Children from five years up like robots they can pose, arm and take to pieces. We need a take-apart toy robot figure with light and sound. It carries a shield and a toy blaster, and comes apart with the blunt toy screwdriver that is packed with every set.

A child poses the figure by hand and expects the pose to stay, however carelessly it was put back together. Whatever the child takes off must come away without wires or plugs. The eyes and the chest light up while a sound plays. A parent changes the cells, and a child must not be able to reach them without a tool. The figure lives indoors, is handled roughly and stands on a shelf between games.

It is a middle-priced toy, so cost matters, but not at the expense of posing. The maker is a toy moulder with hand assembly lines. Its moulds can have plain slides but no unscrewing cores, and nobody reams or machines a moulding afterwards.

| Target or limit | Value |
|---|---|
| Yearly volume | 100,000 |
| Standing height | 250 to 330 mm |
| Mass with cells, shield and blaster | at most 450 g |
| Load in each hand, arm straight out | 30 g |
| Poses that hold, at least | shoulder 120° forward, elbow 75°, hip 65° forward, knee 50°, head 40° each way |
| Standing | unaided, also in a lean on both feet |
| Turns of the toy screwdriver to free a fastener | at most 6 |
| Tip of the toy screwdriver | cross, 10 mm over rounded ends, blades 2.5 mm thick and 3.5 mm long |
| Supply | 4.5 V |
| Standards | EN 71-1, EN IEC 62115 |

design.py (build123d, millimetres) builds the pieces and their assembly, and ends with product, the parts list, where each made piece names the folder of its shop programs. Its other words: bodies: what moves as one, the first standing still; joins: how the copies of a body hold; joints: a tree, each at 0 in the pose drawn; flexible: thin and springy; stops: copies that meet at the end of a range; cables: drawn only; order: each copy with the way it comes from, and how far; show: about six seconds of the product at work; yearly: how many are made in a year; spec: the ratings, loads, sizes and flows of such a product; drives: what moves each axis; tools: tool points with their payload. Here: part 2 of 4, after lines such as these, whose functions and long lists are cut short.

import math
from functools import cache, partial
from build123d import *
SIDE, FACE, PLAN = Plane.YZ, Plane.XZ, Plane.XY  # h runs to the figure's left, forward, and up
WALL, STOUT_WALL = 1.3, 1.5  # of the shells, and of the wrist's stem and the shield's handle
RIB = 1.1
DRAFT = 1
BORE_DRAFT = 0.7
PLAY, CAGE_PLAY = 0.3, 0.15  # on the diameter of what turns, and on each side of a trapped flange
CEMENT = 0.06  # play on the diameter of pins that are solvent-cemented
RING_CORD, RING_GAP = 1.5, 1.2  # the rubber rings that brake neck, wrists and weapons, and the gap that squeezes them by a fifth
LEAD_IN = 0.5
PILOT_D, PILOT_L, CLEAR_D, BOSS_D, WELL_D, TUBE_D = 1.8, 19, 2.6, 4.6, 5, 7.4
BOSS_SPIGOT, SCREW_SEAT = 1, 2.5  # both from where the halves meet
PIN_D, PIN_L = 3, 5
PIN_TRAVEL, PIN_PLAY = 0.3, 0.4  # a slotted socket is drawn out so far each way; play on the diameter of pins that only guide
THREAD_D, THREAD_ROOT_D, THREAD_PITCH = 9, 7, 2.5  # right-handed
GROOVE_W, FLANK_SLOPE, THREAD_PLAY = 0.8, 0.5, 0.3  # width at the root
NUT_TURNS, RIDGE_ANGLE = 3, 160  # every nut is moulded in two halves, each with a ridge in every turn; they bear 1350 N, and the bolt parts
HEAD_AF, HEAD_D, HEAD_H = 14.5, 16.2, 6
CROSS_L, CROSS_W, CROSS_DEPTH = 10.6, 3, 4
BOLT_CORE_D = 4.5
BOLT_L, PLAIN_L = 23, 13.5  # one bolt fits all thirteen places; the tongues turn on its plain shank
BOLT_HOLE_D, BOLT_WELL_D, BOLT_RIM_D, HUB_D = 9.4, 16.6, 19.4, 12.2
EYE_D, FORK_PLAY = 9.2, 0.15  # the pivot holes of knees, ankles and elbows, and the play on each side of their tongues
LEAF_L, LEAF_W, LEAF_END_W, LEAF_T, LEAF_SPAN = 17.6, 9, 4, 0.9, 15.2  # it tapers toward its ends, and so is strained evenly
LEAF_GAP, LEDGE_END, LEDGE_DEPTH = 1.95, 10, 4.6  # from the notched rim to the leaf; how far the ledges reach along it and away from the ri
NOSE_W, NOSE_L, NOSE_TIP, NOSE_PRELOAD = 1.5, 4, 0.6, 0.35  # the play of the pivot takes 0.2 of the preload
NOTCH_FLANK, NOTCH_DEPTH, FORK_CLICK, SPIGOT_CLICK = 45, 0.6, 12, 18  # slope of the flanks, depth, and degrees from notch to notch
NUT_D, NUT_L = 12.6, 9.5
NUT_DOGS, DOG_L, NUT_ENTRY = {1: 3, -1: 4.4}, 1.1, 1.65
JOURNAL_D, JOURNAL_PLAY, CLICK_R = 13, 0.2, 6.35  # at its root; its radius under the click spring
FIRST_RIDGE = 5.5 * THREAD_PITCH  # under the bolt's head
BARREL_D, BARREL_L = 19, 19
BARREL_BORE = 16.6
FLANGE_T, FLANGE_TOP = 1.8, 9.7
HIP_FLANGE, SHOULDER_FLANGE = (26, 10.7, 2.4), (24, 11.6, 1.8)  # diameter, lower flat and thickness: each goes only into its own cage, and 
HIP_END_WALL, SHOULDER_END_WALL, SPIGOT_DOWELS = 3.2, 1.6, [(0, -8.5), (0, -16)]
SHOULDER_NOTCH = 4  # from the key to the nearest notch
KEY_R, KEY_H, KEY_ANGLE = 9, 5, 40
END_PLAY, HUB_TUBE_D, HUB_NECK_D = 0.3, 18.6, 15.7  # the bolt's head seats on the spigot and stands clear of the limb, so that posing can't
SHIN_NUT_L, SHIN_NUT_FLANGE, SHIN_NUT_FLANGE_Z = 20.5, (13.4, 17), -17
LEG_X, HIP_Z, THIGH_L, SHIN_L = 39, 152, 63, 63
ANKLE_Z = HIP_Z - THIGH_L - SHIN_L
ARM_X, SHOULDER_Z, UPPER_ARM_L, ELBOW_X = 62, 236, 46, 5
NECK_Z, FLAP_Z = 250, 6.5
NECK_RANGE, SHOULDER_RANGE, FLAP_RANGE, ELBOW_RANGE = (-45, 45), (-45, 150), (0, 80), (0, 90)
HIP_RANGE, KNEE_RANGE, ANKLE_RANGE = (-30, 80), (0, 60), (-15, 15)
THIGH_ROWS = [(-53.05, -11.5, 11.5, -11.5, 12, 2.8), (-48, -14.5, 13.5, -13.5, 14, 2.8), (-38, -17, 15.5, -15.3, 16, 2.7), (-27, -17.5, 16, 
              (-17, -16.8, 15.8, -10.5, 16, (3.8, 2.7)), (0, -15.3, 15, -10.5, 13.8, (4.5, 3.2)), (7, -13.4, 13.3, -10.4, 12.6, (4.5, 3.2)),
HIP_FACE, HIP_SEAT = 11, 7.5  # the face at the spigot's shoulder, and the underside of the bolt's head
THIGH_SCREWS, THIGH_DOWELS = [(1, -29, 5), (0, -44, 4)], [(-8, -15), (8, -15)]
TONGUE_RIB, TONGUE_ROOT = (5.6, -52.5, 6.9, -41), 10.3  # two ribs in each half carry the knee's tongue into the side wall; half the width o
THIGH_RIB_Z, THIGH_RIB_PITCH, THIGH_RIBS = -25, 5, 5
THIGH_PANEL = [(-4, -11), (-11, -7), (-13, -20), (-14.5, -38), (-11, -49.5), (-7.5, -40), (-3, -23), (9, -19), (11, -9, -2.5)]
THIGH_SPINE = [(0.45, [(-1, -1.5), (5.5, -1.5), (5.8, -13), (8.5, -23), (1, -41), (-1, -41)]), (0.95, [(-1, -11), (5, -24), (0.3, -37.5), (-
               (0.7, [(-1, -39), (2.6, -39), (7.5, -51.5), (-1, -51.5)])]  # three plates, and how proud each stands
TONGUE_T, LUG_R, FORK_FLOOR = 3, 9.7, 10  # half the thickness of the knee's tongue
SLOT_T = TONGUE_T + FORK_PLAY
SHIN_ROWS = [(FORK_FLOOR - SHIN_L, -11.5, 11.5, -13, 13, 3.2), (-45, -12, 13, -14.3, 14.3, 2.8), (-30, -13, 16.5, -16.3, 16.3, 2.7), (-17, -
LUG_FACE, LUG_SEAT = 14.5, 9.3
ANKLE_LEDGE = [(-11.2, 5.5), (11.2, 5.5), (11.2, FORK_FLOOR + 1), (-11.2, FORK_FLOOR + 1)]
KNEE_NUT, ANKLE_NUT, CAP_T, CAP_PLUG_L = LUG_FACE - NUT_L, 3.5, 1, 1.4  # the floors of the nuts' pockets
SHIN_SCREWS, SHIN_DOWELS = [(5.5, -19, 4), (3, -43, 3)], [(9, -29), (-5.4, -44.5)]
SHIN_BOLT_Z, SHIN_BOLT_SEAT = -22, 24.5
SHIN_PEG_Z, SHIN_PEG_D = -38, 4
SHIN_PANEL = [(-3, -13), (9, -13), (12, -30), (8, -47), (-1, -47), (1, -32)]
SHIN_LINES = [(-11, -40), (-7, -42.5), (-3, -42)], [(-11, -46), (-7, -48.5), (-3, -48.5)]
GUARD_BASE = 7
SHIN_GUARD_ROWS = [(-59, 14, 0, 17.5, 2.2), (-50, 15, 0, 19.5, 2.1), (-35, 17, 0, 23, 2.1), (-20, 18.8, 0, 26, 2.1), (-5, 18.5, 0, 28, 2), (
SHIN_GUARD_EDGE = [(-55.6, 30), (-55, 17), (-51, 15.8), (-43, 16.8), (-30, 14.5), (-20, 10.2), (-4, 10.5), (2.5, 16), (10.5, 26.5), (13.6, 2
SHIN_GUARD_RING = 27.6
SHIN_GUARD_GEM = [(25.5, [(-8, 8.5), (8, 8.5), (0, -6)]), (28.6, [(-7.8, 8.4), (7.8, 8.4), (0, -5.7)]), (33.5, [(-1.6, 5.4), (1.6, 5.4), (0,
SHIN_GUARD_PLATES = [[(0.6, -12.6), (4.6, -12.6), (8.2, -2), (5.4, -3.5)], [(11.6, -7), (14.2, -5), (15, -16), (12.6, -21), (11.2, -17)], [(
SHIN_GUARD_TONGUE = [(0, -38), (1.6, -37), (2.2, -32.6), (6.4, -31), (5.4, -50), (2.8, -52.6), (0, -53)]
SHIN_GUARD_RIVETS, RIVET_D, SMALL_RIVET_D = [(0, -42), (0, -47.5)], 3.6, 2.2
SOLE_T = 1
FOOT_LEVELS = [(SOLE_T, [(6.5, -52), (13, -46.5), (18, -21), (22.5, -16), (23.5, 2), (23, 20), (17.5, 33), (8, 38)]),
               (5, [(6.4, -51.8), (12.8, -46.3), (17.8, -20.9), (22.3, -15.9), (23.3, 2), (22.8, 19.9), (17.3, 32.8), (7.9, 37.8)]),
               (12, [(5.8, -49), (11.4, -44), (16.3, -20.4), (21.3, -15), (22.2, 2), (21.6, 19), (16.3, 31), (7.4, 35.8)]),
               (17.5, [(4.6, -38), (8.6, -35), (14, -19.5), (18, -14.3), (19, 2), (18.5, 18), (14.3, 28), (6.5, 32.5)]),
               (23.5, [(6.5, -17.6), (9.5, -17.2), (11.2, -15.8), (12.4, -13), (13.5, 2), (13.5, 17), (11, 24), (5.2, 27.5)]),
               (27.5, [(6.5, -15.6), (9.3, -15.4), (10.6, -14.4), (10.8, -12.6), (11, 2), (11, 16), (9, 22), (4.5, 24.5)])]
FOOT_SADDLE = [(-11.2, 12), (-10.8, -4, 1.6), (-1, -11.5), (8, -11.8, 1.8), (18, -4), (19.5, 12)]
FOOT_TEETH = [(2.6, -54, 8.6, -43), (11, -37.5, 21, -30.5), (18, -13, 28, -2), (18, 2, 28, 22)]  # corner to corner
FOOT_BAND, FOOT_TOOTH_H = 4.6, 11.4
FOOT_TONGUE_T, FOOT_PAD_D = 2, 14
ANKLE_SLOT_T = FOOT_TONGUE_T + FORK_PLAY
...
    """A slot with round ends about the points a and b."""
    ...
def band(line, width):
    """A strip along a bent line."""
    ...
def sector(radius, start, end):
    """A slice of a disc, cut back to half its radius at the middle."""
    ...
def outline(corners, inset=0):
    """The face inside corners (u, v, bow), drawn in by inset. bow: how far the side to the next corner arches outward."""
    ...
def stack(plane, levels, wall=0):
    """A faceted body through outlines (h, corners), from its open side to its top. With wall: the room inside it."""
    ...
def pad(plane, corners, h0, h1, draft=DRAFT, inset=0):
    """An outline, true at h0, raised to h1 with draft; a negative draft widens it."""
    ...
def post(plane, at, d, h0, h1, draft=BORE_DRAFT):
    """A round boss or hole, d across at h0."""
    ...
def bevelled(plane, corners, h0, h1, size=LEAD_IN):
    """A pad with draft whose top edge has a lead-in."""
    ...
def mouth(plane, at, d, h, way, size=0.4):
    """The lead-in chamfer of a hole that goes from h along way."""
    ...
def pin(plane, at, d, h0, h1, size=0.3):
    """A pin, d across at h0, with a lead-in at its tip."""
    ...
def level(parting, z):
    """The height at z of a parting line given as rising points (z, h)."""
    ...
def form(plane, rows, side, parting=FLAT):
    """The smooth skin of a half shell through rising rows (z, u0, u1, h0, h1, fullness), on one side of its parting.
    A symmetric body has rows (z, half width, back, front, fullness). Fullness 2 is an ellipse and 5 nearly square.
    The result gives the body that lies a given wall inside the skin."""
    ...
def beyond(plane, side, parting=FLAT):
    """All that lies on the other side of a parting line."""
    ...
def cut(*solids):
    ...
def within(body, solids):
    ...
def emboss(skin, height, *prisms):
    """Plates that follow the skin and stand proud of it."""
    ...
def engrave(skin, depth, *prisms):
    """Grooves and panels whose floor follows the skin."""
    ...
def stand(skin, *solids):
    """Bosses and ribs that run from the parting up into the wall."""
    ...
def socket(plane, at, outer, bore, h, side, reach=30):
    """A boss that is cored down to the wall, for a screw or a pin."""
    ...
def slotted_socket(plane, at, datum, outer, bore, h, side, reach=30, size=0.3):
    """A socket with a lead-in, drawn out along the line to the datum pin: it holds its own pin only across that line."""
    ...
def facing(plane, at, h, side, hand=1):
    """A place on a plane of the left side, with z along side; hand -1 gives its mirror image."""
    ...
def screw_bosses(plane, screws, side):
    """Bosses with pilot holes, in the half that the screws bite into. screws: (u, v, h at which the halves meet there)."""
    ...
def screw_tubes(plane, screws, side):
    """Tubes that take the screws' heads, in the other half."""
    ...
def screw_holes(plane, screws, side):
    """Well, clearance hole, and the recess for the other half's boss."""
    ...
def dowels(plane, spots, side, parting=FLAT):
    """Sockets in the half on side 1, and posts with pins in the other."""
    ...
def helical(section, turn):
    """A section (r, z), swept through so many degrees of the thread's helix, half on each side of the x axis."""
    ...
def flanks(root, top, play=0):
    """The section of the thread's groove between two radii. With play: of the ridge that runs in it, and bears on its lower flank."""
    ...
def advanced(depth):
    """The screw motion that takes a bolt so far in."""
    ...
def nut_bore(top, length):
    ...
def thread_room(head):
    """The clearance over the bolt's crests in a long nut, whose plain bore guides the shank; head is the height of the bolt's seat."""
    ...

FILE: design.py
def add_ridges(first):
    """The thread of a nut, in half turns that stop short of its parting; the first lies on the x axis of that place."""
    ridge = helical(flanks(THREAD_ROOT_D / 2 + 0.2, BOLT_HOLE_D / 2 + 0.3, THREAD_PLAY), RIDGE_ANGLE)
    add([first * advanced(k * THREAD_PITCH / 2) * ridge for k in range(2 * NUT_TURNS)])


def nut_place(seat, depth):
    """Where a nut lies whose mouth is so deep under the head of a bolt."""
    return seat * advanced(depth + NUT_ENTRY) * Pos(0, 0, NUT_ENTRY) * Rot(0, 0, 90)


def nut_pocket(place, floor):
    """The pocket for a nut at place, and the bolt's hole and the notches for the nut's dogs through a floor so thick."""
    dogs = [pad(PLAN, rect(-w / 2 - 0.1, -s * 4, w / 2 + 0.1, -s * (NUT_D / 2 + 0.1)), -0.2, floor, 0) for s, w in NUT_DOGS.items()]
    room = [post(PLAN, (0, 0), NUT_D + CEMENT, 0, -NUT_L - 2, -BORE_DRAFT), *within(post(PLAN, (0, 0), NUT_D + CEMENT - 0.04, -1, 3, 0), dogs), post(PLAN, (0, 0), EYE_D, floor, -1, -BORE_DRAFT)]
    return [place * solid for solid in room]


def pocketed(shell, nuts):
    """Threads are right-handed on both sides, so the pockets that clock the nuts go in after a shell is mirrored. nuts: (place, floor, depth of the pocket)."""
    with BuildPart() as half:
        add(shell)
        for place, floor, depth in nuts:
            cut(*nut_pocket(place, floor), place * mouth(PLAN, (0, 0), NUT_D + 0.3, -depth, 1, 0.3))
    return half.part


def both_ways(corners, depth, draft=DRAFT):
    """An outline raised to the front and to the back of the parting."""
    return pad(FACE, corners, 0, depth, draft) + pad(FACE, corners, 0, -depth, draft)


def flange(d, z0, z1):
    """A round flange on a vertical stem that is moulded lying down."""
    return within(both_ways(rect(-d, z0, d, z1), d), [post(PLAN, (0, 0), d, z0 - 1, z1 + 1, 0)])


def crown(rows, u, z):
    """How far forward a symmetric skin stands at (u, z)."""
    half, front, n = (level([(row[0], row[k]) for row in rows], z) for k in (1, 3, 4))
    return front * (1 - min(abs(u) / half, 0.99) ** n) ** (1 / n)


def cage(plane, u0, v0, u1, v1, side, h=0, reach=30):
    """Four ribs round a slot that traps a flange, with a lead-in."""
    room = rect(u0, v0, u1, v1)
    ribs = pad(plane, room, h, h + side * reach, -BORE_DRAFT, -RIB - 0.1) - pad(plane, room, h, h + side * reach, BORE_DRAFT, -CAGE_PLAY)
    return ribs - pad(plane, room, h, h + side * 1.2, 25, -CAGE_PLAY - 0.4)


def tongue(radius, floor, stops, root):
    """Outline of a tongue about its axis. Its two flats lie at the angles of stops from straight down, and meet the floor of the fork there."""
    first, last = (angle - 90 for angle in stops)
    nose = 0.8 * radius
    bow = radius * (1 - math.cos(math.radians(last - first) / 2))
    return [(-radius, root), (-radius, 0), polar(nose, first - 90, *polar(floor, first)), polar(1.5, first - 90, *polar(floor, first)), (*polar(radius, first), bow),
            polar(radius, last), polar(1.5, last + 90, *polar(floor, last)), polar(nose, last + 90, *polar(floor, last)), (radius, root)]


def notch(radius, angle, u=0, v=0):
    """The outline of a notch in a rim about (u, v), for the nose of a click spring."""
    floor, top = (polar(radius + s * NOTCH_DEPTH, angle, u, v) for s in (-1, 1))
    narrow, wide = (NOSE_W / 2 + s * NOTCH_DEPTH / tan(NOTCH_FLANK) for s in (-1, 1))
    return [polar(narrow, angle + 90, *floor), polar(narrow, angle - 90, *floor), polar(wide, angle - 90, *top), polar(wide, angle + 90, *top)]


def notches(radius, angles, z, h0, h1):
    """The notches of a tongue, at angles from straight down."""
    return [pad(SIDE, notch(radius, angle - 90, 0, z), h0, h1, 0) for angle in angles]


def clicks(limits):
    return [angle for angle in range(limits[0], limits[1] + 1) if angle % FORK_CLICK == 0]


def leaf_ledges(rim, z, way, side, reach=LEDGE_END):
    """Two ribs that carry the ends of a click spring. It lies along way from an axis at z, outside a rim of that radius."""
    return [pad(SIDE, rib, -2.5 * side, 18 * side, -BORE_DRAFT) for rib in pair(rect(LEAF_SPAN / 2, z + way * (rim + 1.2), reach, z + way * (rim + LEDGE_DEPTH)))]


def leaf_room(rim, z, way, side):
    """The slots for the ends of a click spring, and the window that guides its nose."""
    ends = rect(-LEAF_L / 2 - 0.1, z + way * (rim + LEAF_GAP - 0.2), LEAF_L / 2 + 0.1, z + way * (rim + LEAF_GAP + LEAF_T))
    window = rect(-NOSE_W / 2 - 0.05, z + way * (rim - 0.5), NOSE_W / 2 + 0.05, z + way * (rim + LEAF_GAP))
    return [pad(SIDE, ends, -side * 3, side * (LEAF_END_W / 2 + 0.2), 0), pad(SIDE, window, -side * 3, side * (NOSE_L / 2 + 0.1), 0)]


def shifted(corners, du, dv):
    return [(u + du, v + dv, *rest) for u, v, *rest in corners]


def lug_outline(radius, z, way, strap=6):
    """A round lug about (0, z) with a strap that runs along way into its shell."""
    waist = math.sqrt(radius ** 2 - strap ** 2)
    return [(-strap, z + way * (radius + 1.4)), (-strap, z + way * waist, radius + waist), (strap, z + way * waist), (strap, z + way * (radius + 1.4))]


def lug(radius, z, way, slot_face, face):
    """A lug between two faces, with a lead-in toward the slot."""
    back = slot_face + math.copysign(LEAD_IN, face)
    with BuildPart() as body:
        loft([SIDE.offset(h) * outline(lug_outline(radius, z, way), inset) for h, inset in [(slot_face, LEAD_IN), (back, 0), (face, abs(face - back) * tan(DRAFT))]], ruled=True)
    return body.solid()


def eye(z, h0, h1):
    """A pivot hole from the parting or slot at h0, with a lead-in at h1."""
    return [post(SIDE, (0, z), EYE_D, h0, h1, -BORE_DRAFT), mouth(SIDE, (0, z), EYE_D + 0.1, h1, math.copysign(1, h0 - h1), 0.3)]


def lug_pocket(radius, z, way, start, end):
    """The ring that cores out a lug from the side of the slot."""
    ring = lug_outline(radius - 1.3, z, way, 4.6)[1:3] + [(4.6, z + way * (radius + 0.2)), (-4.6, z + way * (radius + 0.2))]
    return pad(SIDE, ring, start, end, BORE_DRAFT) - post(SIDE, (0, z), HUB_D, start, end, -BORE_DRAFT)


def hub_neck(skin, side):
    """The tube of a hub where the halves meet, and under it the shelf and ledges of the click spring."""
    shelf = pad(SIDE, rect(0.2 - LEDGE_END, -CLICK_R - 0.6, LEDGE_END - 0.2, -CLICK_R - LEAF_GAP + 0.25), 0, 18 * side, -0.5)
    stand(skin, post(SIDE, (0, 0), HUB_NECK_D, 0, 5.5 * side, -BORE_DRAFT), shelf, *[rib - beyond(SIDE, side) for rib in leaf_ledges(CLICK_R, 0, -1, side)])
    cut(*leaf_room(CLICK_R, 0, -1, side))


def hub_bore(face, seat):
    return post(SIDE, (0, 0), JOURNAL_D + JOURNAL_PLAY, -face, seat)


def outer_hub(skin, face, seat):
    """The bore in a limb's outer half; the spigot's end stands through the floor of the bolt's well."""
    stand(skin, post(SIDE, (0, 0), HUB_TUBE_D, LEAF_W / 2 + 0.5, 20, -2 * DRAFT))
    hub_neck(skin, 1)
    cut(bolt_well((0, 0), seat - END_PLAY), hub_bore(face, seat), mouth(SIDE, (0, 0), 2 * CLICK_R + JOURNAL_PLAY, 0, 1, 0.3))


def inner_hub(skin, face, seat, limits):
    """The bore by which a limb turns on its spigot, and the sector whose ends the spigot's key meets."""
    d = 2 * (KEY_R + PLAY + RIB + 0.2)
    add([post(SIDE, (0, 0), d, -face + WALL, -face, DRAFT), post(SIDE, (0, 0), d, -face + WALL, -face + KEY_H + 0.2 + RIB, DRAFT), post(SIDE, (0, 0), HUB_NECK_D + 0.2, -4, -face + 1, -BORE_DRAFT)])
    hub_neck(skin, -1)
    cut(hub_bore(face, seat), mouth(SIDE, (0, 0), JOURNAL_D + JOURNAL_PLAY, -face, 1),
        pad(SIDE, sector(KEY_R + PLAY, 90 + limits[0] - KEY_ANGLE / 2, 90 + limits[1] + KEY_ANGLE / 2), -face, -face + KEY_H + 0.2))


def bolt_well(at, seat, top=30):
    return post(SIDE, at, BOLT_WELL_D, seat, top, -DRAFT)


# ---------------------------------------------------------------- Bolts, spigots and nuts


def make_joint_bolt():
    """Hexagon head on z = 0 with a rounded cross recess; the shank is cored from its tip."""
    with BuildPart() as bolt:
        with BuildSketch():
            RegularPolygon(HEAD_AF / 2, 6, major_radius=False)
            Circle(HEAD_D / 2, mode=Mode.INTERSECT)
        extrude(amount=HEAD_H, taper=DRAFT)
        chamfer(bolt.faces().sort_by(Axis.Z)[-1].edges(), 0.5)
        Cylinder(THREAD_D / 2, BOLT_L, align=(Align.CENTER, Align.CENTER, Align.MAX))
        chamfer(bolt.faces().sort_by(Axis.Z)[0].edges(), 0.8)
        cut(*[pad(PLAN, slot(polar(CROSS_L / 2 - CROSS_W / 2, a), polar(CROSS_L / 2 - CROSS_W / 2, a + 180), CROSS_W), HEAD_H, HEAD_H - CROSS_DEPTH, 3) for a in (45, 135)])
        groove = helical(flanks(THREAD_ROOT_D / 2, THREAD_D / 2 + 0.2), 180)
        for k in range(round(2 * (BOLT_L - PLAIN_L) / THREAD_PITCH) + 2):
            cut(advanced(PLAIN_L + k * THREAD_PITCH / 2) * groove)
        cut(post(PLAN, (0, 0), BOLT_CORE_D, -BOLT_L, 0.4))
    return bolt.part


def make_click_spring():
    """The leaf's face toward the notches is on z = 0. Drawn unloaded; the ends of its nose slope, so that a spigot slides in past it."""
    slope = (NOSE_W - NOSE_TIP) / 2 * tan(NOTCH_FLANK)
    tip = LEAF_GAP + slope + NOSE_PRELOAD
    with BuildPart() as leaf:
        with BuildSketch() as plan:
            Polygon(*[c[:2] for c in both([(LEAF_END_W / 2, -LEAF_L / 2), (LEAF_END_W / 2, -LEAF_SPAN / 2), (LEAF_W / 2, -NOSE_W / 2), (LEAF_W / 2, NOSE_W / 2), (LEAF_END_W / 2, LEAF_SPAN / 2), (LEAF_END_W / 2, LEAF_L / 2)])], align=None)
            fillet(plan.vertices().group_by(Axis.Y)[0] + plan.vertices().group_by(Axis.Y)[-1], LEAD_IN)
        extrude(amount=-LEAF_T)
        add(stack(PLAN, [(z, rect(-l / 2, -w / 2, l / 2, w / 2)) for z, l, w in [(0, NOSE_L, NOSE_W), (tip - slope, NOSE_L - 0.05, NOSE_W - 0.05), (tip, NOSE_L - 1.4, NOSE_TIP)]]))
    return leaf.part


def half_of(body, side):
    """The half on one side of the parting, y = 0."""
    with BuildPart() as half:
        add(body)
        cut(beyond(FACE, side))
    return half.part


@cache
def whole_nut():
    """Its mouth is at z = 0, toward the bolt's head."""
    with BuildPart() as nut:
        add(within(both_ways(rect(-8, -NUT_L, 8, 0), 8, 0.55), [post(PLAN, (0, 0), NUT_D, 1, -NUT_L - 1, 0)]))
        add(within(post(PLAN, (0, 0), NUT_D - 0.2, -1, 2, 0), [pad(FACE, rect(-w / 2, -0.5, w / 2, DOG_L), s * 3.5, s * 7) for s, w in NUT_DOGS.items()]))
        cut(nut_bore(2, NUT_L + 3))
        add_ridges(Rot(0, 0, -90) * Pos(0, 0, -NUT_ENTRY))
    return nut.part


def make_nut_front():
    return half_of(whole_nut(), 1)


def make_nut_back():
    return half_of(whole_nut(), -1)


UPRIGHT = Rot(0, 0, 90)  # turns a spigot's key up, and its parting into that of the shells


@cache
def whole_spigot(face, seat, flange_sizes, end_wall, first_notch):
    """The limb turns on the journal, between the shoulder at z = 0 and the bolt's head. The key lies on the x axis."""
    length, (flange_d, low, thick) = face + seat, flange_sizes
    end, start = -BARREL_L - thick, face - NOSE_L / 2 - 1
    grooves = [stack(PLAN, [(z, notch(JOURNAL_D / 2 - z * tan(BORE_DRAFT), first_notch + angle)) for z in (start, length + 1)]) for angle in range(0, 360, SPIGOT_CLICK)]
    with BuildPart() as spigot:
        add(post(PLAN, (0, 0), JOURNAL_D, 0, length))
        chamfer(spigot.faces().sort_by(Axis.Z)[-1].edges(), 0.3)
        cut(*grooves)
        add(pad(PLAN, sector(KEY_R, -KEY_ANGLE / 2, KEY_ANGLE / 2), 0, KEY_H))
        add(post(PLAN, (0, 0), BARREL_D, -BARREL_L - 0.5, 0, 0))
        add(within(both_ways(rect(-low, end, FLANGE_TOP, -BARREL_L), flange_d / 2 + 1, 0.6), [post(PLAN, (0, 0), flange_d, end - 1, 1 - BARREL_L, 0)]))
        cut(*within(both_ways(rect(-10, end - 1, 10, -end_wall), 10), [post(PLAN, (0, 0), BARREL_BORE, end - 2, 0, 0)]), nut_bore(length, length + 5), thread_room(length))
        add_ridges(UPRIGHT.inverse() * Pos(0, 0, length) * advanced(FIRST_RIDGE))
    return spigot.part


def spigot_half(side, *sizes):
    with BuildPart() as half:
        add(half_of(whole_spigot(*sizes), side))
        add(within(post(PLAN, (0, 0), (BARREL_D + BARREL_BORE) / 2, 0, -BARREL_L, 0), dowels(FACE, SPIGOT_DOWELS, side)))
    return half.part


HIP_SPIGOT = (HIP_FACE, HIP_SEAT, HIP_FLANGE, HIP_END_WALL, 0)
SHOULDER_SPIGOT = (SHOULDER_FACE, SHOULDER_SEAT, SHOULDER_FLANGE, SHOULDER_END_WALL, SHOULDER_NOTCH)


def make_hip_spigot_front():
    return spigot_half(1, *HIP_SPIGOT)


def make_hip_spigot_back():
    return spigot_half(-1, *HIP_SPIGOT)


def make_shoulder_spigot_front():
    return spigot_half(1, *SHOULDER_SPIGOT)


def make_shoulder_spigot_back():
    return spigot_half(-1, *SHOULDER_SPIGOT)


@cache
def whole_shin_nut():
    """A threaded tube with its mouth at z = 0, and an oblong flange."""
    high, wide = SHIN_NUT_FLANGE
    with BuildPart() as nut:
        add(within(both_ways(rect(-8, -SHIN_NUT_L, 8, 0), 8, 0.55), [post(PLAN, (0, 0), NUT_D, 1, -SHIN_NUT_L - 1, 0)]))
        add(both_ways(rect(-high / 2, SHIN_NUT_FLANGE_Z, high / 2, SHIN_NUT_FLANGE_Z + FLANGE_T), wide / 2))
        cut(nut_bore(1, SHIN_NUT_L + 2), thread_room(WALL), mouth(PLAN, (0, 0), BOLT_HOLE_D, 0, -1))
        add_ridges(UPRIGHT.inverse() * Pos(0, 0, WALL) * advanced(FIRST_RIDGE))
    return nut.part


def make_shin_nut_front():
    return half_of(whole_shin_nut(), 1)


def make_shin_nut_back():
    return half_of(whole_shin_nut(), -1)


# ---------------------------------------------------------------- Legs; the left one is drawn and the right one mirrored


def thigh_half(side):
    """The shell that both halves of a thigh start from, with its plates, ribs and half of the knee's tongue.
    Its end lies close over the shin's lugs, which bear on it when the leg is bent sideways."""
    skin, end = form(SIDE, THIGH_ROWS, side), THIGH_ROWS[0][0]
    blade = [(-TONGUE_ROOT, FORK_FLOOR + 1.2), *tongue(LUG_R, FORK_FLOOR, KNEE_RANGE, 0)[1:-1], (TONGUE_ROOT, FORK_FLOOR + 1.2)]
    ribs = [shifted([(-4.5 - k, 0), (22, 2.5), (22, -1.1), (-5.5 - k, -3.6)], 0, THIGH_RIB_Z - k * THIGH_RIB_PITCH) for k in range(THIGH_RIBS)]
    with BuildPart() as half:
        add(skin(0))
        emboss(skin, 1.1, *[pad(SIDE, plate, side * 18, -side, -DRAFT) for plate in ribs + [THIGH_PANEL] * (side > 0)])
        for proud, plate in THIGH_SPINE:
            emboss(skin, proud, pad(FACE, [(side * u, v) for u, v in plate], 5, 20, 0))
        add(bevelled(SIDE, shifted(blade, 0, -THIGH_L), 0, side * TONGUE_T))
        add(pad(FACE, [(side * u, end + v) for u, v in [(1, -LEAD_IN), (TONGUE_T - 0.1, -LEAD_IN), (TONGUE_T + LEAD_IN + 0.4, LEAD_IN), (1, LEAD_IN)]], 1 - TONGUE_ROOT, TONGUE_ROOT - 1, 0))
        cut(skin(WALL), *eye(-THIGH_L, 0, side * TONGUE_T), *notches(LUG_R, clicks(KNEE_RANGE), -THIGH_L, 0, side * TONGUE_T))
        cut(beyond(SIDE, side))
        stand(skin, *[pad(SIDE, rib, 0, side * 18, -0.6) for rib in pair(rect(*TONGUE_RIB))], *dowels(SIDE, THIGH_DOWELS, side))
    return half.part


@cache
def make_left_thigh_outer():
    skin = form(SIDE, THIGH_ROWS, 1)
    with BuildPart() as half:
        add(thigh_half(1))
        stand(skin, *screw_bosses(SIDE, THIGH_SCREWS, 1))
        outer_hub(skin, HIP_FACE, HIP_SEAT)
    return half.part


@cache
def make_left_thigh_inner():
    skin = form(SIDE, THIGH_ROWS, -1)
    with BuildPart() as half:
        add(thigh_half(-1))
        inner_hub(skin, HIP_FACE, HIP_SEAT, HIP_RANGE)
        stand(skin, *screw_tubes(SIDE, THIGH_SCREWS, -1))
        cut(*screw_holes(SIDE, THIGH_SCREWS, -1))
    return half.part


def make_right_thigh_outer():
    return mirror(make_left_thigh_outer(), Plane.YZ)


def make_right_thigh_inner():
    return mirror(make_left_thigh_inner(), Plane.YZ)


def shin_notches():
    """Half-round seats for the nut's tube and the guard's peg."""
    return [post(FACE, (0, SHIN_BOLT_Z), NUT_D + 0.1, SHIN_BOLT_SEAT - WALL - SHIN_NUT_L, 16, 0), post(FACE, (0, SHIN_PEG_Z), SHIN_PEG_D + PLAY, 8, 16, 0)]


SHIN_LUGS = [(0, -1, SLOT_T), (-SHIN_L, 1, ANKLE_SLOT_T)]  # the axis, the way into the shin, and half the slot


def shin_half(side):
    """The shell that both halves of a shin start from, with a lug and a click spring's seat at each end, and the cage for the nut."""
    skin, flange, high = form(SIDE, SHIN_ROWS, side), WALL - SHIN_NUT_FLANGE_Z - SHIN_BOLT_SEAT, SHIN_NUT_FLANGE[0] / 2
    with BuildPart() as half:
        add(skin(0))
        emboss(skin, 0.8, pad(SIDE, SHIN_PANEL, side * 4, side * 18))
        engrave(skin, 0.35, *[pad(SIDE, band(line, 0.7), side * 4, side * 18, -0.6) for line in SHIN_LINES])
        add([*[lug(LUG_R, z, way, side * slot_t, side * LUG_FACE) for z, way, slot_t in SHIN_LUGS], pad(SIDE, shifted(ANKLE_LEDGE, 0, -SHIN_L), side * ANKLE_SLOT_T, side * 6)])
        cut(skin(WALL))
        stand(skin, *[rib for z, way, _ in SHIN_LUGS for rib in leaf_ledges(LUG_R, z, way, side, 13)])
        cut(beyond(SIDE, side))
        stand(skin, cage(SIDE, flange - FLANGE_T, SHIN_BOLT_Z - high, flange, SHIN_BOLT_Z + high, side), *dowels(SIDE, SHIN_DOWELS, side))
        cut(*shin_notches(), *[room for z, way, _ in SHIN_LUGS for room in leaf_room(LUG_R, z, way, side)])
    return half.part


@cache
def make_left_shin_outer():
    with BuildPart() as half:
        add(shin_half(1))
        stand(form(SIDE, SHIN_ROWS, 1), *screw_bosses(SIDE, SHIN_SCREWS, 1))
        for z, way, slot_t in SHIN_LUGS:
            cut(lug_pocket(LUG_R, z, way, slot_t, LUG_SEAT - WALL), bolt_well((0, z), LUG_SEAT), *eye(z, slot_t, LUG_SEAT))
    return half.part


@cache
def shin_inner():
    with BuildPart() as half:
        add(shin_half(-1))
        stand(form(SIDE, SHIN_ROWS, -1), *screw_tubes(SIDE, SHIN_SCREWS, -1))
        cut(*screw_holes(SIDE, SHIN_SCREWS, -1))
    return half.part


def make_right_shin_outer():
    return mirror(make_left_shin_outer(), Plane.YZ)


def shin_nuts(hand):
    return [(nut_place(facing(SIDE, (0, z), LUG_SEAT, 1, hand), LUG_SEAT + floor), floor - slot_t, LUG_FACE - floor) for (z, _, slot_t), floor in zip(SHIN_LUGS, (KNEE_NUT, ANKLE_NUT))]


def make_left_shin_inner():
    return pocketed(shin_inner(), shin_nuts(1))


def make_right_shin_inner():
    return pocketed(mirror(shin_inner(), Plane.YZ), shin_nuts(-1))


def make_ankle_cap():
    """Closes the pocket of the ankle's nut, with a hollow plug."""
    bore = NUT_D + CEMENT + 2 * (LUG_FACE - ANKLE_NUT) * tan(BORE_DRAFT)
    with BuildPart() as cap:
        add([post(PLAN, (0, 0), 2 * LUG_R - 0.6, 0, -CAP_T, 20), pin(PLAN, (0, 0), bore - CEMENT, 0, CAP_PLUG_L)])
        cut(post(PLAN, (0, 0), bore - 2 * RIB, CAP_PLUG_L, 0, 2))
    return cap.part

@cache
def make_shin_guard():
    """Clamped on the nut by its bolt, and kept upright by a peg in the shin."""
    skin, bolt = form(FACE, SHIN_GUARD_ROWS, 1, [(0, GUARD_BASE)]), (0, SHIN_BOLT_Z)
    with BuildPart() as guard:
        add(skin(0))
        emboss(skin, 0.7, *[pad(FACE, plate, 12, 32, 0) for plate in pair(*SHIN_GUARD_PLATES) + [both(SHIN_GUARD_TONGUE)]])
        emboss(skin, 1.3, *[post(FACE, spot, RIVET_D, 15, 25, 0) for spot in SHIN_GUARD_RIVETS])
        add([stack(FACE, SHIN_GUARD_GEM), post(FACE, bolt, BOLT_RIM_D + 0.6, 20, SHIN_GUARD_RING, 2)])
        cut(skin(WALL))
        cut(beyond(FACE, 1, SHIN_GUARD_EDGE))
        stand(skin, post(FACE, bolt, BOLT_RIM_D - 0.4, SHIN_BOLT_SEAT - WALL, 30, -2), pin(FACE, (0, SHIN_PEG_Z), SHIN_PEG_D + 0.4, 28, 9))
        cut(post(FACE, bolt, BOLT_WELL_D, SHIN_BOLT_SEAT, 35, -2), post(FACE, bolt, BOLT_HOLE_D, 20, 30, 0), post(FACE, bolt, JOURNAL_D + 0.6, SHIN_BOLT_SEAT - WALL, 20, -5))
    return guard.part


@cache
def foot_skin(wall):
    return stack(PLAN, [(z - ANKLE_Z, both(half)) for z, half in FOOT_LEVELS], wall)


def foot_room(wall):
    return foot_skin(wall) - pad(SIDE, FOOT_SADDLE, -30, 30, 0, -wall)


@cache
def make_foot():
    """The shin's lugs lie in a saddle on both sides of the tongue."""
    upright = [(10.7, -12.8), (10.3, 2), *[(-u, -v, *bow) for u, v, *bow in tongue(LUG_R, FORK_FLOOR, ANKLE_RANGE, 0)[2:-1]], (-10.3, 2), (-10.7, -12.8)]
    with BuildPart() as foot:
        add(foot_skin(0))
        emboss(foot_skin, 0.45, pad(PLAN, rect(-30, -60, 30, 50), SOLE_T - ANKLE_Z, FOOT_BAND - ANKLE_Z, 0))
        emboss(foot_skin, 0.3, *[pad(PLAN, tooth, SOLE_T + 1 - ANKLE_Z, FOOT_TOOTH_H - ANKLE_Z, 5) for tooth in pair(*[rect(*box) for box in FOOT_TEETH])])
        cut(pad(SIDE, FOOT_SADDLE, -30, 30, 0))
        add(within(pad(PLAN, rect(0.1 - FOOT_TONGUE_T, -15, FOOT_TONGUE_T - 0.1, 15), -13, 13), [pad(SIDE, upright, -3, 3, 0)]))
        add([pin(SIDE, (0, 0), FOOT_PAD_D, 0, s * FOOT_TONGUE_T, LEAD_IN) for s in (-1, 1)])
        cut(foot_room(WALL), *eye(0, 0, FOOT_TONGUE_T), *eye(0, 0, -FOOT_TONGUE_T), *notches(LUG_R, [180 + angle for angle in clicks(ANKLE_RANGE)], 0, -3, 3))
        add(within(foot_room(WALL / 2), [socket(PLAN, spot, PIN_D + 2 * RIB, PIN_D, SOLE_T - ANKLE_Z, 1) for spot in (SOLE_DATUM, *SOLE_GUIDES)]))
        add(within(foot_room(WALL / 2), [slotted_socket(PLAN, SOLE_SLOT, SOLE_DATUM, PIN_D + 2 * RIB, PIN_D, SOLE_T - ANKLE_Z, 1)]))
    return foot.part


def make_sole():
    with BuildPart() as sole:
        add(pad(PLAN, both(FOOT_LEVELS[0][1]), SOLE_T, 0, 10))
        add([pin(PLAN, spot, PIN_D - CEMENT, SOLE_T, SOLE_T + PIN_L) for spot in (SOLE_DATUM, SOLE_SLOT)])
        add([pin(PLAN, spot, PIN_D - PIN_PLAY, SOLE_T, SOLE_T + PIN_L) for spot in SOLE_GUIDES])
    return sole.part


# ---------------------------------------------------------------- Pelvis and torso


def spigot_cages(shoulder, flange_sizes, side):
    """The slots for the flanges of two spigots whose shoulders stand that far from the middle."""
    outer, (_, low, thick) = shoulder - BARREL_L, flange_sizes
    return [cage(FACE, u, -low, u + thick, FLANGE_TOP, side) for u in (outer - thick, -outer)]


def spigot_seats(shoulder):
    return [post(SIDE, (0, 0), BARREL_D + 0.1, s * (shoulder - BARREL_L - 0.5), s * shoulder, 0) for s in (-1, 1)]


def solid_of(levels, side=1, wall=0):
    """A symmetric faceted body on the front or the back, from its half outlines."""
    return stack(FACE, [(side * h, both(half)) for h, half in levels], wall)


@cache
def pelvis_skin(side, wall):
    return solid_of(PELVIS_LEVELS, side, wall) + solid_of(CODPIECE, side, wall)


def pelvis_rooms(side):
    """What cores out the hip discs, and the notches for the spigots and the waist."""
    slits = [pad(FACE, corners, 0, side * PELVIS_DISC_D / 2, DRAFT, WALL) for corners in pair(rect(*PELVIS_DISC))]
    top = PELVIS_LEVELS[0][1][0][1]
    return [*within(post(SIDE, (0, 0), PELVIS_DISC_D - 2 * WALL, -30, 30, 0), slits), *spigot_seats(LEG_X - HIP_FACE),
            pad(FACE, rect(-WAIST_KEY[0][0] - 0.1, top - 3, WAIST_KEY[0][0] + 0.1, top + 1), 0, side * (WAIST_KEY_DEPTH + 0.1))]


def pelvis_half(side):
    """Belt, codpiece and hip discs; the back repeats the front."""
    face = PELVIS_LEVELS[-1][0]
    with BuildPart() as half:
        add(pelvis_skin(side, 0))
        add([pad(FACE, both(PELVIS_BELT), side * 10, side * BELT_FRONT), pad(FACE, both(PELVIS_BELT_STEP), side * BELT_FRONT, side * (BELT_FRONT + 0.8), 15)])
        add([stack(FACE, [(side * h, corners if s > 0 else flip(corners)) for h, corners in PELVIS_HORN]) for s in (-1, 1)])
        add(within(post(SIDE, (0, 0), PELVIS_DISC_D, -30, 30, 0), [pad(FACE, corners, 0, side * (PELVIS_DISC_D / 2 + 0.5)) for corners in pair(rect(*PELVIS_DISC))]))
        add([pad(FACE, plate, side * (face - 1), side * (face + 0.9), 10) for plate in pair(*PELVIS_PLATES) + [both(PELVIS_BADGE)]])
        cut(*[pad(FACE, recess, side * (face + 0.9), side * (face + 0.4), 15) for recess in [[polar(RIVET_D - 0.8, 60 * k, *PELVIS_RIVET) for k in range(6)], *pair(band(PELVIS_SLOT, 1.4))]],
            *[pad(FACE, mark, side * CODPIECE[-1][0], side * (CODPIECE[-1][0] - 0.35), 15) for mark in pair(CODPIECE_MARK)])
        add(post(FACE, PELVIS_RIVET, SMALL_RIVET_D + 0.4, side * face, side * (face + 1.3), 15))
        cut(pelvis_skin(side, WALL), pad(FACE, both(PELVIS_BELT), side * 8, side * (BELT_FRONT - WALL), DRAFT, WALL), *pelvis_rooms(side)[:2])
        stand(partial(pelvis_skin, side), *spigot_cages(LEG_X - HIP_FACE, HIP_FLANGE, side))
        cut(*pelvis_rooms(side)[2:])
    return half.part


def pelvis_core(side, wall):
    return pelvis_skin(side, wall).fuse(pad(FACE, both(PELVIS_BELT), side * 8, side * (BELT_FRONT - wall), DRAFT, wall), beyond(FACE, side))


def make_pelvis_front():
    """The upper bosses pass through the torso's eyes, and their ribs are the shoulders that the screws clamp the eyes on."""
    (u, v), tip = WAIST_EAR, 0.2 - WAIST_EAR_H - BOSS_SPIGOT
    ribs = pair(rect(u - RIB / 2, v + 1.3, u + RIB / 2, 20), rect(u - WAIST_EAR_D / 2, v - RIB / 2, u - 1.3, v + RIB / 2), rect(u + 1.3, v - RIB / 2, u + WAIST_EAR_D / 2, v + RIB / 2))
    with BuildPart() as half:
        add(pelvis_half(1))
        stand(partial(pelvis_core, 1), *[socket(FACE, (u, v), BOSS_D - 0.1, PILOT_D, tip, 1, PILOT_L) + post(FACE, (u, v), BOSS_D + 0.3, tip + PILOT_L, 21, -BORE_DRAFT) for u, v, _ in PELVIS_SCREWS[:2]])
        stand(partial(pelvis_core, 1), *screw_bosses(FACE, PELVIS_SCREWS[2:], 1))
        stand(partial(pelvis_core, 1), *[pad(FACE, rib, WAIST_EAR_H, 21, -BORE_DRAFT) for rib in ribs])
    return half.part


def make_pelvis_back():
    u, v = WAIST_EAR
    with BuildPart() as half:
        add(pelvis_half(-1))
        stand(partial(pelvis_core, -1), *screw_tubes(FACE, PELVIS_SCREWS, -1), *[pad(FACE, web, -WAIST_EAR_H, -21, -BORE_DRAFT) for web in pair(rect(u - 2.4, v + 2, u + 2.4, 20))])
        cut(*screw_holes(FACE, PELVIS_SCREWS, -1), *[post(FACE, (s * u, v), WELL_D + 2, -BELT_FRONT, -BELT_FRONT - 2, -10) for s in (-1, 1)])
    return half.part


@cache
def torso_skin(side, wall):
    skin = form(FACE, TORSO_ROWS, side)(wall)
    return skin if side > 0 else skin + solid_of(BACKPACK, 1, wall)


def torso_rooms(side):
    """The hollow of the waist's key, and the seats of neck and spigots."""
    key = WAIST_KEY[0][0] - WALL
    return [pad(FACE, rect(-key, WAIST_Z + WAIST_KEY[-1][1] + WALL, key, WAIST_Z + 3), 0, side * (WAIST_KEY_DEPTH - WALL)),
            post(PLAN, (0, 0), NECK_D + PLAY, 5, TORSO_TOP + 1, 0), *spigot_seats(ARM_X - SHOULDER_FACE)]


WAIST_EARS = [(u, v + HIP_Z - SHOULDER_Z) for u, v, _ in PELVIS_SCREWS[:2]]


def ear_bores(wall=0):
    """They follow the draft of the pelvis's bosses."""
    return [post(FACE, at, BOSS_D - 0.1 + PLAY + 2 * wall, -WAIST_EAR_H, WAIST_EAR_H, -BORE_DRAFT) for at in WAIST_EARS]


def torso_shell(side):
    """Hollows a torso half, and adds the key and eyes at its waist and the cages for neck and spigots. The neck's lug meets the ends of its cage."""
    skin, z = partial(torso_skin, side), NECK_Z - SHOULDER_Z + NECK_FLANGE_Z
    turn = math.radians(NECK_RANGE[1])
    stop = NECK_LUG[0] * math.cos(turn) + NECK_LUG[1] * math.sin(turn) - CAGE_PLAY
    (u, v), (reach, top) = WAIST_EARS[1], WAIST_KEY[2]
    arm = [(reach - 4, WAIST_Z + top - 0.3), (u, WAIST_Z + top - 0.8), (u, v - 2), (reach, v - 0.5), (reach - 4, WAIST_Z + WAIST_KEY[-1][1] + 0.2)]
    add(pad(FACE, shifted(both(WAIST_KEY), 0, WAIST_Z), 0, side * WAIST_KEY_DEPTH))
    add([*[post(FACE, at, WAIST_EAR_D, 0, side * WAIST_EAR_H) for at in WAIST_EARS], *[pad(FACE, corners, 0, side * (WAIST_EAR_H - 0.3)) for corners in pair(arm)]])
    cut(skin(WALL), *ear_bores())
    cut(beyond(FACE, side))
    stand(skin, cage(FACE, -stop, z - RING_GAP + CAGE_PLAY, stop, z + FLANGE_T - CAGE_PLAY + 0.02, side), *spigot_cages(ARM_X - SHOULDER_FACE, SHOULDER_FLANGE, side))
    cut(*torso_rooms(side))


CHEST_BOLT = facing(FACE, (0, CHEST_BOLT_Z), CHEST_BOLT_SEAT, 1) * Rot(0, 0, 90)
CHEST_NUT_AT = nut_place(CHEST_BOLT, CHEST_BOLT_SEAT - CHEST_NUT)


def make_torso_front():
    """The abdomen shows below the chest plate; the rest carries the plate's nut, two LEDs, the fork for their leads and the post behind the switch."""
    skin, bolt, seat = partial(torso_skin, 1), (0, CHEST_BOLT_Z), CHEST_BOLT_SEAT - WALL
    vents = [shifted(rect(*ABDOMEN_VENT), k * ABDOMEN_VENT_PITCH, 0) for k in range(ABDOMEN_VENTS)]
    prop = [(RIB / 2, PROP_W / 2), (RIB / 2, RIB / 2), (PROP_W / 2, RIB / 2), (PROP_W / 2, -RIB / 2), (RIB / 2, -RIB / 2), (RIB / 2, -PROP_W / 2)]
    with BuildPart() as half:
        add(skin(0))
        emboss(skin, 2, *[pad(FACE, both(plate), 12, 26) for plate in ABDOMEN_PLATES])
        engrave(skin, -1.2, *[pad(FACE, both(inset), 15, 26, -DRAFT) for inset in ABDOMEN_INSETS])
        emboss(skin, 0.7, *[pad(FACE, rib, 22, 4, 0) for rib in pair(*[band(line, 1.4) for line in ABDOMEN_RIBS], *vents)])
        torso_shell(1)
        add(post(FACE, bolt, JOURNAL_D, seat, 24.5, -DRAFT) + post(FACE, bolt, NUT_D + 2 * WALL + 0.4, 24.6, CHEST_NUT - CHEST_POCKET_L, DRAFT))
        stand(skin, post(FACE, bolt, NUT_D + 2 * WALL + 0.5, 22, 30, -DRAFT), *screw_bosses(FACE, TORSO_SCREWS, 1), *[post(FACE, led, LED_D + 2 * RIB + 0.2, CHEST_LED_H, 30, -DRAFT) for led in CHEST_LEDS])
        stand(skin, pad(FACE, shifted(both(prop), *BUTTON_AT), BOARD_H + BOARD_T + 0.1, 28, -0.6))
        stand(skin, *[pad(FACE, blade, WIRE_FORK_H, 30, -0.6) for blade in pair(rect(*WIRE_FORK))])
        cut(*nut_pocket(CHEST_NUT_AT, 2), mouth(FACE, bolt, NUT_D + 0.2, CHEST_NUT - CHEST_POCKET_L, 1, 0.3))
        cut(post(FACE, bolt, EYE_D, CHEST_NUT + 2, seat, -BORE_DRAFT), mouth(FACE, bolt, BOLT_HOLE_D, seat, -1))
        cut(*[post(FACE, led, LED_D + 0.1, CHEST_LED_H, 30, -BORE_DRAFT) for led in CHEST_LEDS],
            *[post(FACE, peg, PIN_D + PLAY, 18, 30, -DRAFT) for peg in CHEST_PEGS])
    return half.part


def cell_well(wall=0):
    half = CELL_D / 2 + 0.1
    return pad(FACE, rect(-CELL_WELL_L / 2, CELL_Z - half, CELL_WELL_L / 2, CELL_Z + half), CELL_AXIS_H + half + wall, BACK_FACE - (not wall) + wall / 2, -DRAFT, -wall)


def door_rebate(wall=0):
    """The room of the door, of its boss, and of the screw's washer and insert. With wall: the plastic behind them."""
    boss = DOOR_SCREW_SEAT + DOOR_FLOOR + 0.1
    steps = [(DOOR_BOSS_D + 0.5, boss), (RETAINER_D + 0.3, INSERT_H), (INSERT_HOLE_D - 2 * INSERT_HOLE_L * tan(BORE_DRAFT), INSERT_H + INSERT_HOLE_L)]
    out = BACK_FACE + (0.7 if wall else -1)
    return [pad(FACE, DOOR, BACK_FACE + DOOR_T + wall, out, -DRAFT, -DOOR_GAP - wall), *[post(FACE, DOOR_SCREW, max(d + 2 * wall, 2 * INSERT_D * bool(wall)), h + wall, out, -BORE_DRAFT) for d, h in steps]]


def door_slot():
    """Where the door's tab passes under the wall."""
    edge = DOOR[0][0]
    return pad(FACE, rect(edge - DOOR_TAB_L - 0.5, CELL_Z - DOOR_TAB_W / 2 - 0.3, -CELL_WELL_L / 2 - 1.4, CELL_Z + DOOR_TAB_W / 2 + 0.3), BACK_FACE + WALL, CELL_AXIS_H + CELL_D / 2 + 2, -BORE_DRAFT)


def make_torso_back():
    """: a flat pack with sound holes, the button's hole, and the cell well under the door's rebate."""
    skin, inner, floor = partial(torso_skin, -1), BACK_FACE + WALL, CELL_AXIS_H + CELL_D / 2
    holes = [polar(radius, 360 * k / count, *SPEAKER_AT) for radius, count in SOUND_RINGS for k in range(count)]
    with BuildPart() as half:
        add(skin(0))
        torso_shell(-1)
        stand(skin, *screw_tubes(FACE, TORSO_SCREWS, -1))
        stand(skin, cell_well(1.3), *door_rebate(1.2), pad(FACE, rect(CELL_WELL_L / 2, CELL_Z - 2.4, DOOR_SCREW[0], CELL_Z + 2.4), INSERT_H + INSERT_HOLE_L + 1.2, BACK_FACE, -BORE_DRAFT))
        add([socket(FACE, spot, BOSS_D, PILOT_D, BOARD_H, -1, BOARD_H - inner) for spot in BOARD_SCREWS])
        add(post(FACE, SPEAKER_AT, SPEAKER_D + 2.6, inner, SPEAKER_SEAT + 2, 2 * DRAFT))
        cut(post(FACE, SPEAKER_AT, SPEAKER_D + 0.2, SPEAKER_SEAT, SPEAKER_SEAT + 2, -2 * DRAFT), post(FACE, SPEAKER_AT, SPEAKER_D - 2 * SPEAKER_RIM, inner, SPEAKER_SEAT, -2 * DRAFT))
        cut(cell_well(), *screw_holes(FACE, TORSO_SCREWS, -1), *door_rebate(), door_slot())
        cut(*[post(FACE, hole, SOUND_HOLE_D, inner, BACK_FACE, -3) for hole in holes], post(FACE, BUTTON_AT, BUTTON_D + PLAY, inner, BACK_FACE, -DRAFT),
            *[pad(FACE, gap, floor + 0.2, floor + 2, 0) + pad(FACE, gap, floor - 1, floor + 0.2, 0)
              for gap in pair(rect(CELL_WELL_L / 2 - 1.1, CELL_Z - CONTACT_TAIL_W / 2 - 0.1, CELL_WELL_L / 2, CELL_Z + CONTACT_TAIL_W / 2 + 0.1))])
    return half.part


def chest_skin(wall):
    return form(FACE, CHEST_ROWS, 1, [(0, CHEST_BACK)])(wall)


def border_slots():
    """The small slanted openings along the border of a chest window."""
    slots = []
    for a, b in zip(CHEST_BORDER, CHEST_BORDER[1:]):
        run = Vector(b) - Vector(a)
        count = max(round((run.length - 1.5) / BORDER_PITCH), 1)
        for k in range(count):
            middle = Vector(a) + run * 0.5 + run.normalized() * (BORDER_PITCH * (k - (count - 1) / 2))
            across = run.normalized().rotate(Axis.Z, 100) * (BORDER_SLOT_L / 2)
            slots.append(band([middle - across, middle + across], BORDER_SLOT_W))
    return slots


def chest_prism(corners, draft):
    """A prism just deep enough to pass through the chest plate's wall there."""
    heights = [crown(CHEST_ROWS, u, v) for u, v, *_ in corners]
    return pad(FACE, corners, min(heights) - 7, max(heights) + 3, draft)


def chest_rooms():
    """The hollows of the fins, and the room that the helmet and the shoulders' spigots need."""
    gap = BARREL_D / 2 + 0.5
    return [*[pad(FACE, fin, CHEST_BACK, FIN_FRONT - WALL - 0.5, DRAFT, WALL) for fin in pair(FIN[1:3] + [(39.1, 15), (24.5, 15)])],
            pad(PLAN, [(-HEAD_ROOM_D / 2 - 0.2, 6), (-HEAD_ROOM_D / 2, 0, HEAD_ROOM_D / 2), (HEAD_ROOM_D / 2, 0), (HEAD_ROOM_D / 2 + 0.2, 6)], TORSO_TOP + 0.2, 31, 0),
            pad(SIDE, [(6, -gap - 0.2), (0, -gap, gap), (0, gap), (6, gap + 0.2)], -55, 55, 0)]


def make_chest_plate():
    """Clamped by the central bolt and kept level by two pegs; the window lenses are cemented on behind the louvres."""
    bolt, rivets = (0, CHEST_BOLT_Z), [*COLLAR_RIVETS, CHEST_WINDOW_RIVET]
    vents = [shifted(rect(*CHEST_VENT), (k - (CHEST_VENTS - 1) / 2) * CHEST_VENT_PITCH, 0) for k in range(CHEST_VENTS)]
    with BuildPart() as plate:
        add(chest_skin(0))
        emboss(chest_skin, 0.7, *[chest_prism(strip, BORE_DRAFT) for strip in pair(band(CHEST_BORDER, CHEST_BORDER_W + 0.4), band(CHEST_STRIPE, 2.6)) + [both(CHEST_BADGE), *vents]],
               *[pad(FACE, rib, CHEST_BACK - 1, 26) for rib in pair(*CHEST_SKIRT_RIBS)])
        engrave(chest_skin, 0.35, *[chest_prism(groove, 0) for groove in pair(*[band(line, 0.8) for line in CHEST_GROOVES], CHEST_WINDOW, COLLAR_PANEL, *CHEST_MARKS) + [both(CHEST_NOTCH)]],
                *[chest_prism(rect(-2.4, z - 0.5, 2.4, z + 0.5), 0) for z in CHEST_BADGE_BARS])
        emboss(chest_skin, 0.1, *[chest_prism(rib, 0) for rib in pair(*[band(line, 0.7) for line in COLLAR_RIBS])])
        emboss(chest_skin, 0.4, *[post(FACE, spot, SMALL_RIVET_D, crown(CHEST_ROWS, *spot) - 4, 36, 0) for spot in rivets + flip(rivets)])
        emboss(chest_skin, 1, post(FACE, (0, CHEST_BADGE_BARS[1]), SMALL_RIVET_D, 28, 36, 0))
        add([post(FACE, bolt, BOLT_RIM_D, 26, CHEST_BOLT_SEAT + 0.8, 2), *[pad(FACE, fin, CHEST_BACK, FIN_FRONT) for fin in pair(FIN)]])
        add([pad(FACE, rib, CHEST_BACK, FIN_FRONT - 0.4) for rib in pair(*[shifted(rect(*FIN_RIB), k * FIN_RIB_STEP[0], k * FIN_RIB_STEP[1]) for k in range(FIN_RIBS)])])
        cut(*[pad(FACE, panel, FIN_FRONT, FIN_FRONT - 0.5, 10) for panel in pair(FIN_PANEL)])
        add([post(FACE, spot, RIVET_D + 0.6, FIN_FRONT - 0.5, FIN_FRONT + 0.7, 30) for spot in FIN_RIVETS + flip(FIN_RIVETS)])
        cut(chest_skin(WALL))
        cut(beyond(FACE, 1, [(0, CHEST_BACK)]), *[pad(FACE, both(gap), CHEST_BACK - 1, 36, -DRAFT) for gap in (CHEST_ARCH, CHEST_NECKLINE)])
        cut(*chest_rooms())
        cut(*[chest_prism(opening, -BORE_DRAFT) for opening in pair(CHEST_LOUVRE, shifted(CHEST_LOUVRE, *LOUVRE_STEP), *border_slots())])
        stand(chest_skin, post(FACE, bolt, BOLT_RIM_D - 0.6, CHEST_BOLT_SEAT - WALL, 36, -DRAFT), *[pin(FACE, peg, PIN_D + 0.2, 34, 20.5) for peg in CHEST_PEGS],
              *[pin(FACE, peg, LENS_PEG_D + 0.2, crown(CHEST_ROWS, *peg) + 2, crown(CHEST_ROWS, *peg) - 6) for peg in LENS_PEGS + flip(LENS_PEGS)])
        cut(post(FACE, bolt, JOURNAL_D + 0.6, CHEST_BOLT_SEAT - WALL, 24, -5), post(FACE, bolt, BOLT_WELL_D + 0.4, CHEST_BOLT_SEAT, 36, -5), post(FACE, bolt, BOLT_HOLE_D, 24, 36, -DRAFT))
    return plate.part


@cache
def make_left_chest_lens():
    """Its back is frosted, and spreads the LED's light over the louvres and slots."""
    a, b, h = LENS_APEX
    foot = [(a + (u - a) * h / (h - LENS_FRONT), b + (v - b) * h / (h - LENS_FRONT)) for u, v in LENS]
    with BuildPart() as lens:
        add(within(chest_skin(WALL + LENS_GAP), [stack(FACE, [(0, foot), (LENS_FRONT, LENS)])]))
        cut(chest_skin(WALL + LENS_GAP + LENS_T))
        cut(*[post(FACE, peg, LENS_PEG_D + 0.2 + LENS_PEG_PLAY, crown(CHEST_ROWS, *peg) + 2, 10) for peg in LENS_PEGS])
    return lens.part

def make_right_chest_lens():
    return mirror(make_left_chest_lens(), Plane.YZ)


# ---------------------------------------------------------------- Head


@cache
def helmet_skin(side, wall):
    return form(FACE, HELMET_ROWS, side)(wall) + form(FACE, CREST_ROWS, side)(wall)


def helmet_shell(side, edge):
    """Adds horns and ear blades to a helmet half, hollows it, trims its lower edge and adds the cage for the neck's key."""
    add([stack(FACE, [(side * h, corners if s > 0 else flip(corners)) for h, corners in HORN]) for s in (-1, 1)])
    add([pad(FACE, ear, 0, EAR_DEPTH[side > 0]) for ear in pair(EAR)])
    cut(helmet_skin(side, WALL))
    cut(beyond(FACE, side), pad(FACE, both(edge), -side, side * 26, -DRAFT))
    stand(form(FACE, HELMET_ROWS, side), cage(FACE, *NECK_KEY, side))
    cut(post(PLAN, (0, 0), NECK_D + 0.2, 0, 8, 0))


def make_helmet_front():
    skin, crest = form(FACE, HELMET_ROWS, 1), form(FACE, CREST_ROWS, 1)
    bars = [shifted(band(CHEEK_BAR, 0.9), 0, k * CHEEK_BAR_PITCH) for k in range(3)]
    with BuildPart() as face:
        add(helmet_skin(1, 0))
        emboss(skin, 0.9, *[pad(FACE, plate, 3, 24, BORE_DRAFT) for plate in [both(BROW), *pair(CHEEK)]])
        engrave(skin, 0.15, *[pad(FACE, vent, 8, 24, -DRAFT) for vent in pair(CHEEK_VENT)])
        emboss(skin, 0.5, *[pad(FACE, bar, 9, 22, 0) for bar in pair(*bars)])
        emboss(crest, 0.5, pad(FACE, both(GEM), 20, 26))
        engrave(crest, -0.1, *[pad(FACE, rect(-1.8, z - 0.35, 1.8, z + 0.35), 21, 26, 0) for z in GEM_BARS])
        emboss(crest, 1, post(FACE, GEM_RIVET, SMALL_RIVET_D - 0.4, 21, 27, 0))
        add(solid_of(MASK))
        engrave(lambda depth: Pos(0, depth, 0) * solid_of(MASK), 0.4, *[pad(FACE, shifted(band(MASK_CHEVRON, 0.6), 0, k * MASK_CHEVRON_PITCH), 20.3, 24, 0) for k in range(MASK_CHEVRONS)])
        helmet_shell(1, HELMET_CHIN)
        cut(*[pad(FACE, opening, 8, 24, -DRAFT) for opening in pair(EYE)])
        stand(partial(helmet_skin, 1), *screw_bosses(FACE, HELMET_SCREWS, 1), *[post(FACE, peg, 3.6, EYE_LENS_H[1], 24, -DRAFT) for peg in EYE_PEGS])
        add([pin(FACE, peg, LENS_PEG_D - 0.1, EYE_LENS_H[1], EYE_LENS_H[0] - 1) for peg in EYE_PEGS])
    return face.part


def make_helmet_back():
    with BuildPart() as back:
        add(helmet_skin(-1, 0))
        add([pad(FACE, knob, 0, EAR_DEPTH[0] + 1, 2) for knob in pair(EAR_KNOB)])
        helmet_shell(-1, HELMET_NAPE)
        stand(partial(helmet_skin, -1), *screw_tubes(FACE, HELMET_SCREWS, -1))
        cut(*screw_holes(FACE, HELMET_SCREWS, -1))
    return back.part


def make_eye_lens():
    """A plate on two pegs behind the face. Two light guides reach into the eye openings, and a cup holds an LED against the foot of each."""
    back = EYE_LENS_H[0]
    with BuildPart() as lens:
        add(pad(FACE, both([(11, EYE_LENS_EAR), *EYE_LENS]), *EYE_LENS_H, 3))
        add(within(form(FACE, HELMET_ROWS, 1)(0.4), [pad(FACE, opening, EYE_LENS_H[1], 21, BORE_DRAFT, 0.15) for opening in pair(EYE)]))
        add([*[post(FACE, led, LED_D + 2 * RIB + 0.2, back, EYE_LED_H + 1) for led in EYE_LEDS], *[pad(FACE, blade, -SLEEVE_D, back, -0.6) for blade in pair(rect(*SLEEVE_FORK))]])
        cut(*[post(FACE, led, LED_D + 0.06, back, EYE_LED_H, -BORE_DRAFT) for led in EYE_LEDS], *[post(FACE, peg, LENS_PEG_D, EYE_LENS_H[1], 5) for peg in EYE_PEGS])
    return lens.part


def make_neck():
    """Keyed into the helmet above, and trapped with its ring between the torso halves below; the eye wires pass through it."""
    stop = rect(-NECK_LUG[0], NECK_FLANGE_Z + 0.15, NECK_LUG[0], NECK_FLANGE_Z + FLANGE_T - 0.2)
    with BuildPart() as neck:
        add(post(PLAN, (0, 0), NECK_D, *NECK_ENDS, 0))
        add([*flange(NECK_FLANGE_D, NECK_FLANGE_Z, NECK_FLANGE_Z + FLANGE_T), both_ways(rect(*NECK_KEY), NECK_KEY_DEPTH)])
        add([pad(FACE, stop, -7, -NECK_LUG[1]), pad(FACE, both(NECK_MOUTH), 6, 14, 2)])
        add(post(FACE, (0, 0.2), 2, 14, 14.6, 15))
        add(both_ways(rect(-15, NECK_ENDS[0], 15, NECK_ENDS[1]), 20), mode=Mode.INTERSECT)
        cut(post(PLAN, (0, 0), NECK_D - 2 * WALL, *NECK_ENDS))
    return neck.part


# ---------------------------------------------------------------- Door, button, contacts and board


def make_battery_door():
    """Flush with the back, so that no edge can be gripped. Its tab lies under the wall, and a sunk, captive screw holds the other end."""
    edge, inner, tab = DOOR[0][0], BACK_FACE + DOOR_T, BACK_FACE + WALL + 0.1
    with BuildPart() as door:
        add(pad(FACE, DOOR, inner, BACK_FACE, 5))
        add([pad(FACE, rect(edge - DOOR_TAB_L, CELL_Z - DOOR_TAB_W / 2, edge + 1.8, CELL_Z + DOOR_TAB_W / 2), tab, tab + DOOR_TAB_T, 3),
             post(FACE, DOOR_SCREW, DOOR_BOSS_D, inner, DOOR_SCREW_SEAT + DOOR_FLOOR, 3)])
        cut(post(FACE, DOOR_SCREW, DOOR_SCREW_HEAD[0] + 0.4, DOOR_SCREW_SEAT, BACK_FACE, -3), post(FACE, DOOR_SCREW, DOOR_SCREW_D + 0.2, DOOR_SCREW_SEAT + DOOR_FLOOR, DOOR_SCREW_SEAT, -DRAFT))
    return door.part


def make_button():
    """A cap with a flange under the wall, whose stem rests on the switch. The flange's face is at z = 0."""
    stem = BACK_FACE + WALL + BUTTON_PLAY - (BOARD_H - SWITCH_H)
    with BuildPart() as button:
        add([post(PLAN, (0, 0), BUTTON_FLANGE_D, -1.2, 0, 3), post(PLAN, (0, 0), BUTTON_D, 0, WALL + 1.5)])
        fillet(button.faces().sort_by(Axis.Z)[-1].edges(), 0.8)
        cut(post(PLAN, (0, 0), BUTTON_D - 2 * RIB, -1.2, WALL, 2 * DRAFT))
        add(post(PLAN, (0, 0), 2.4, WALL, stem))
    return button.part
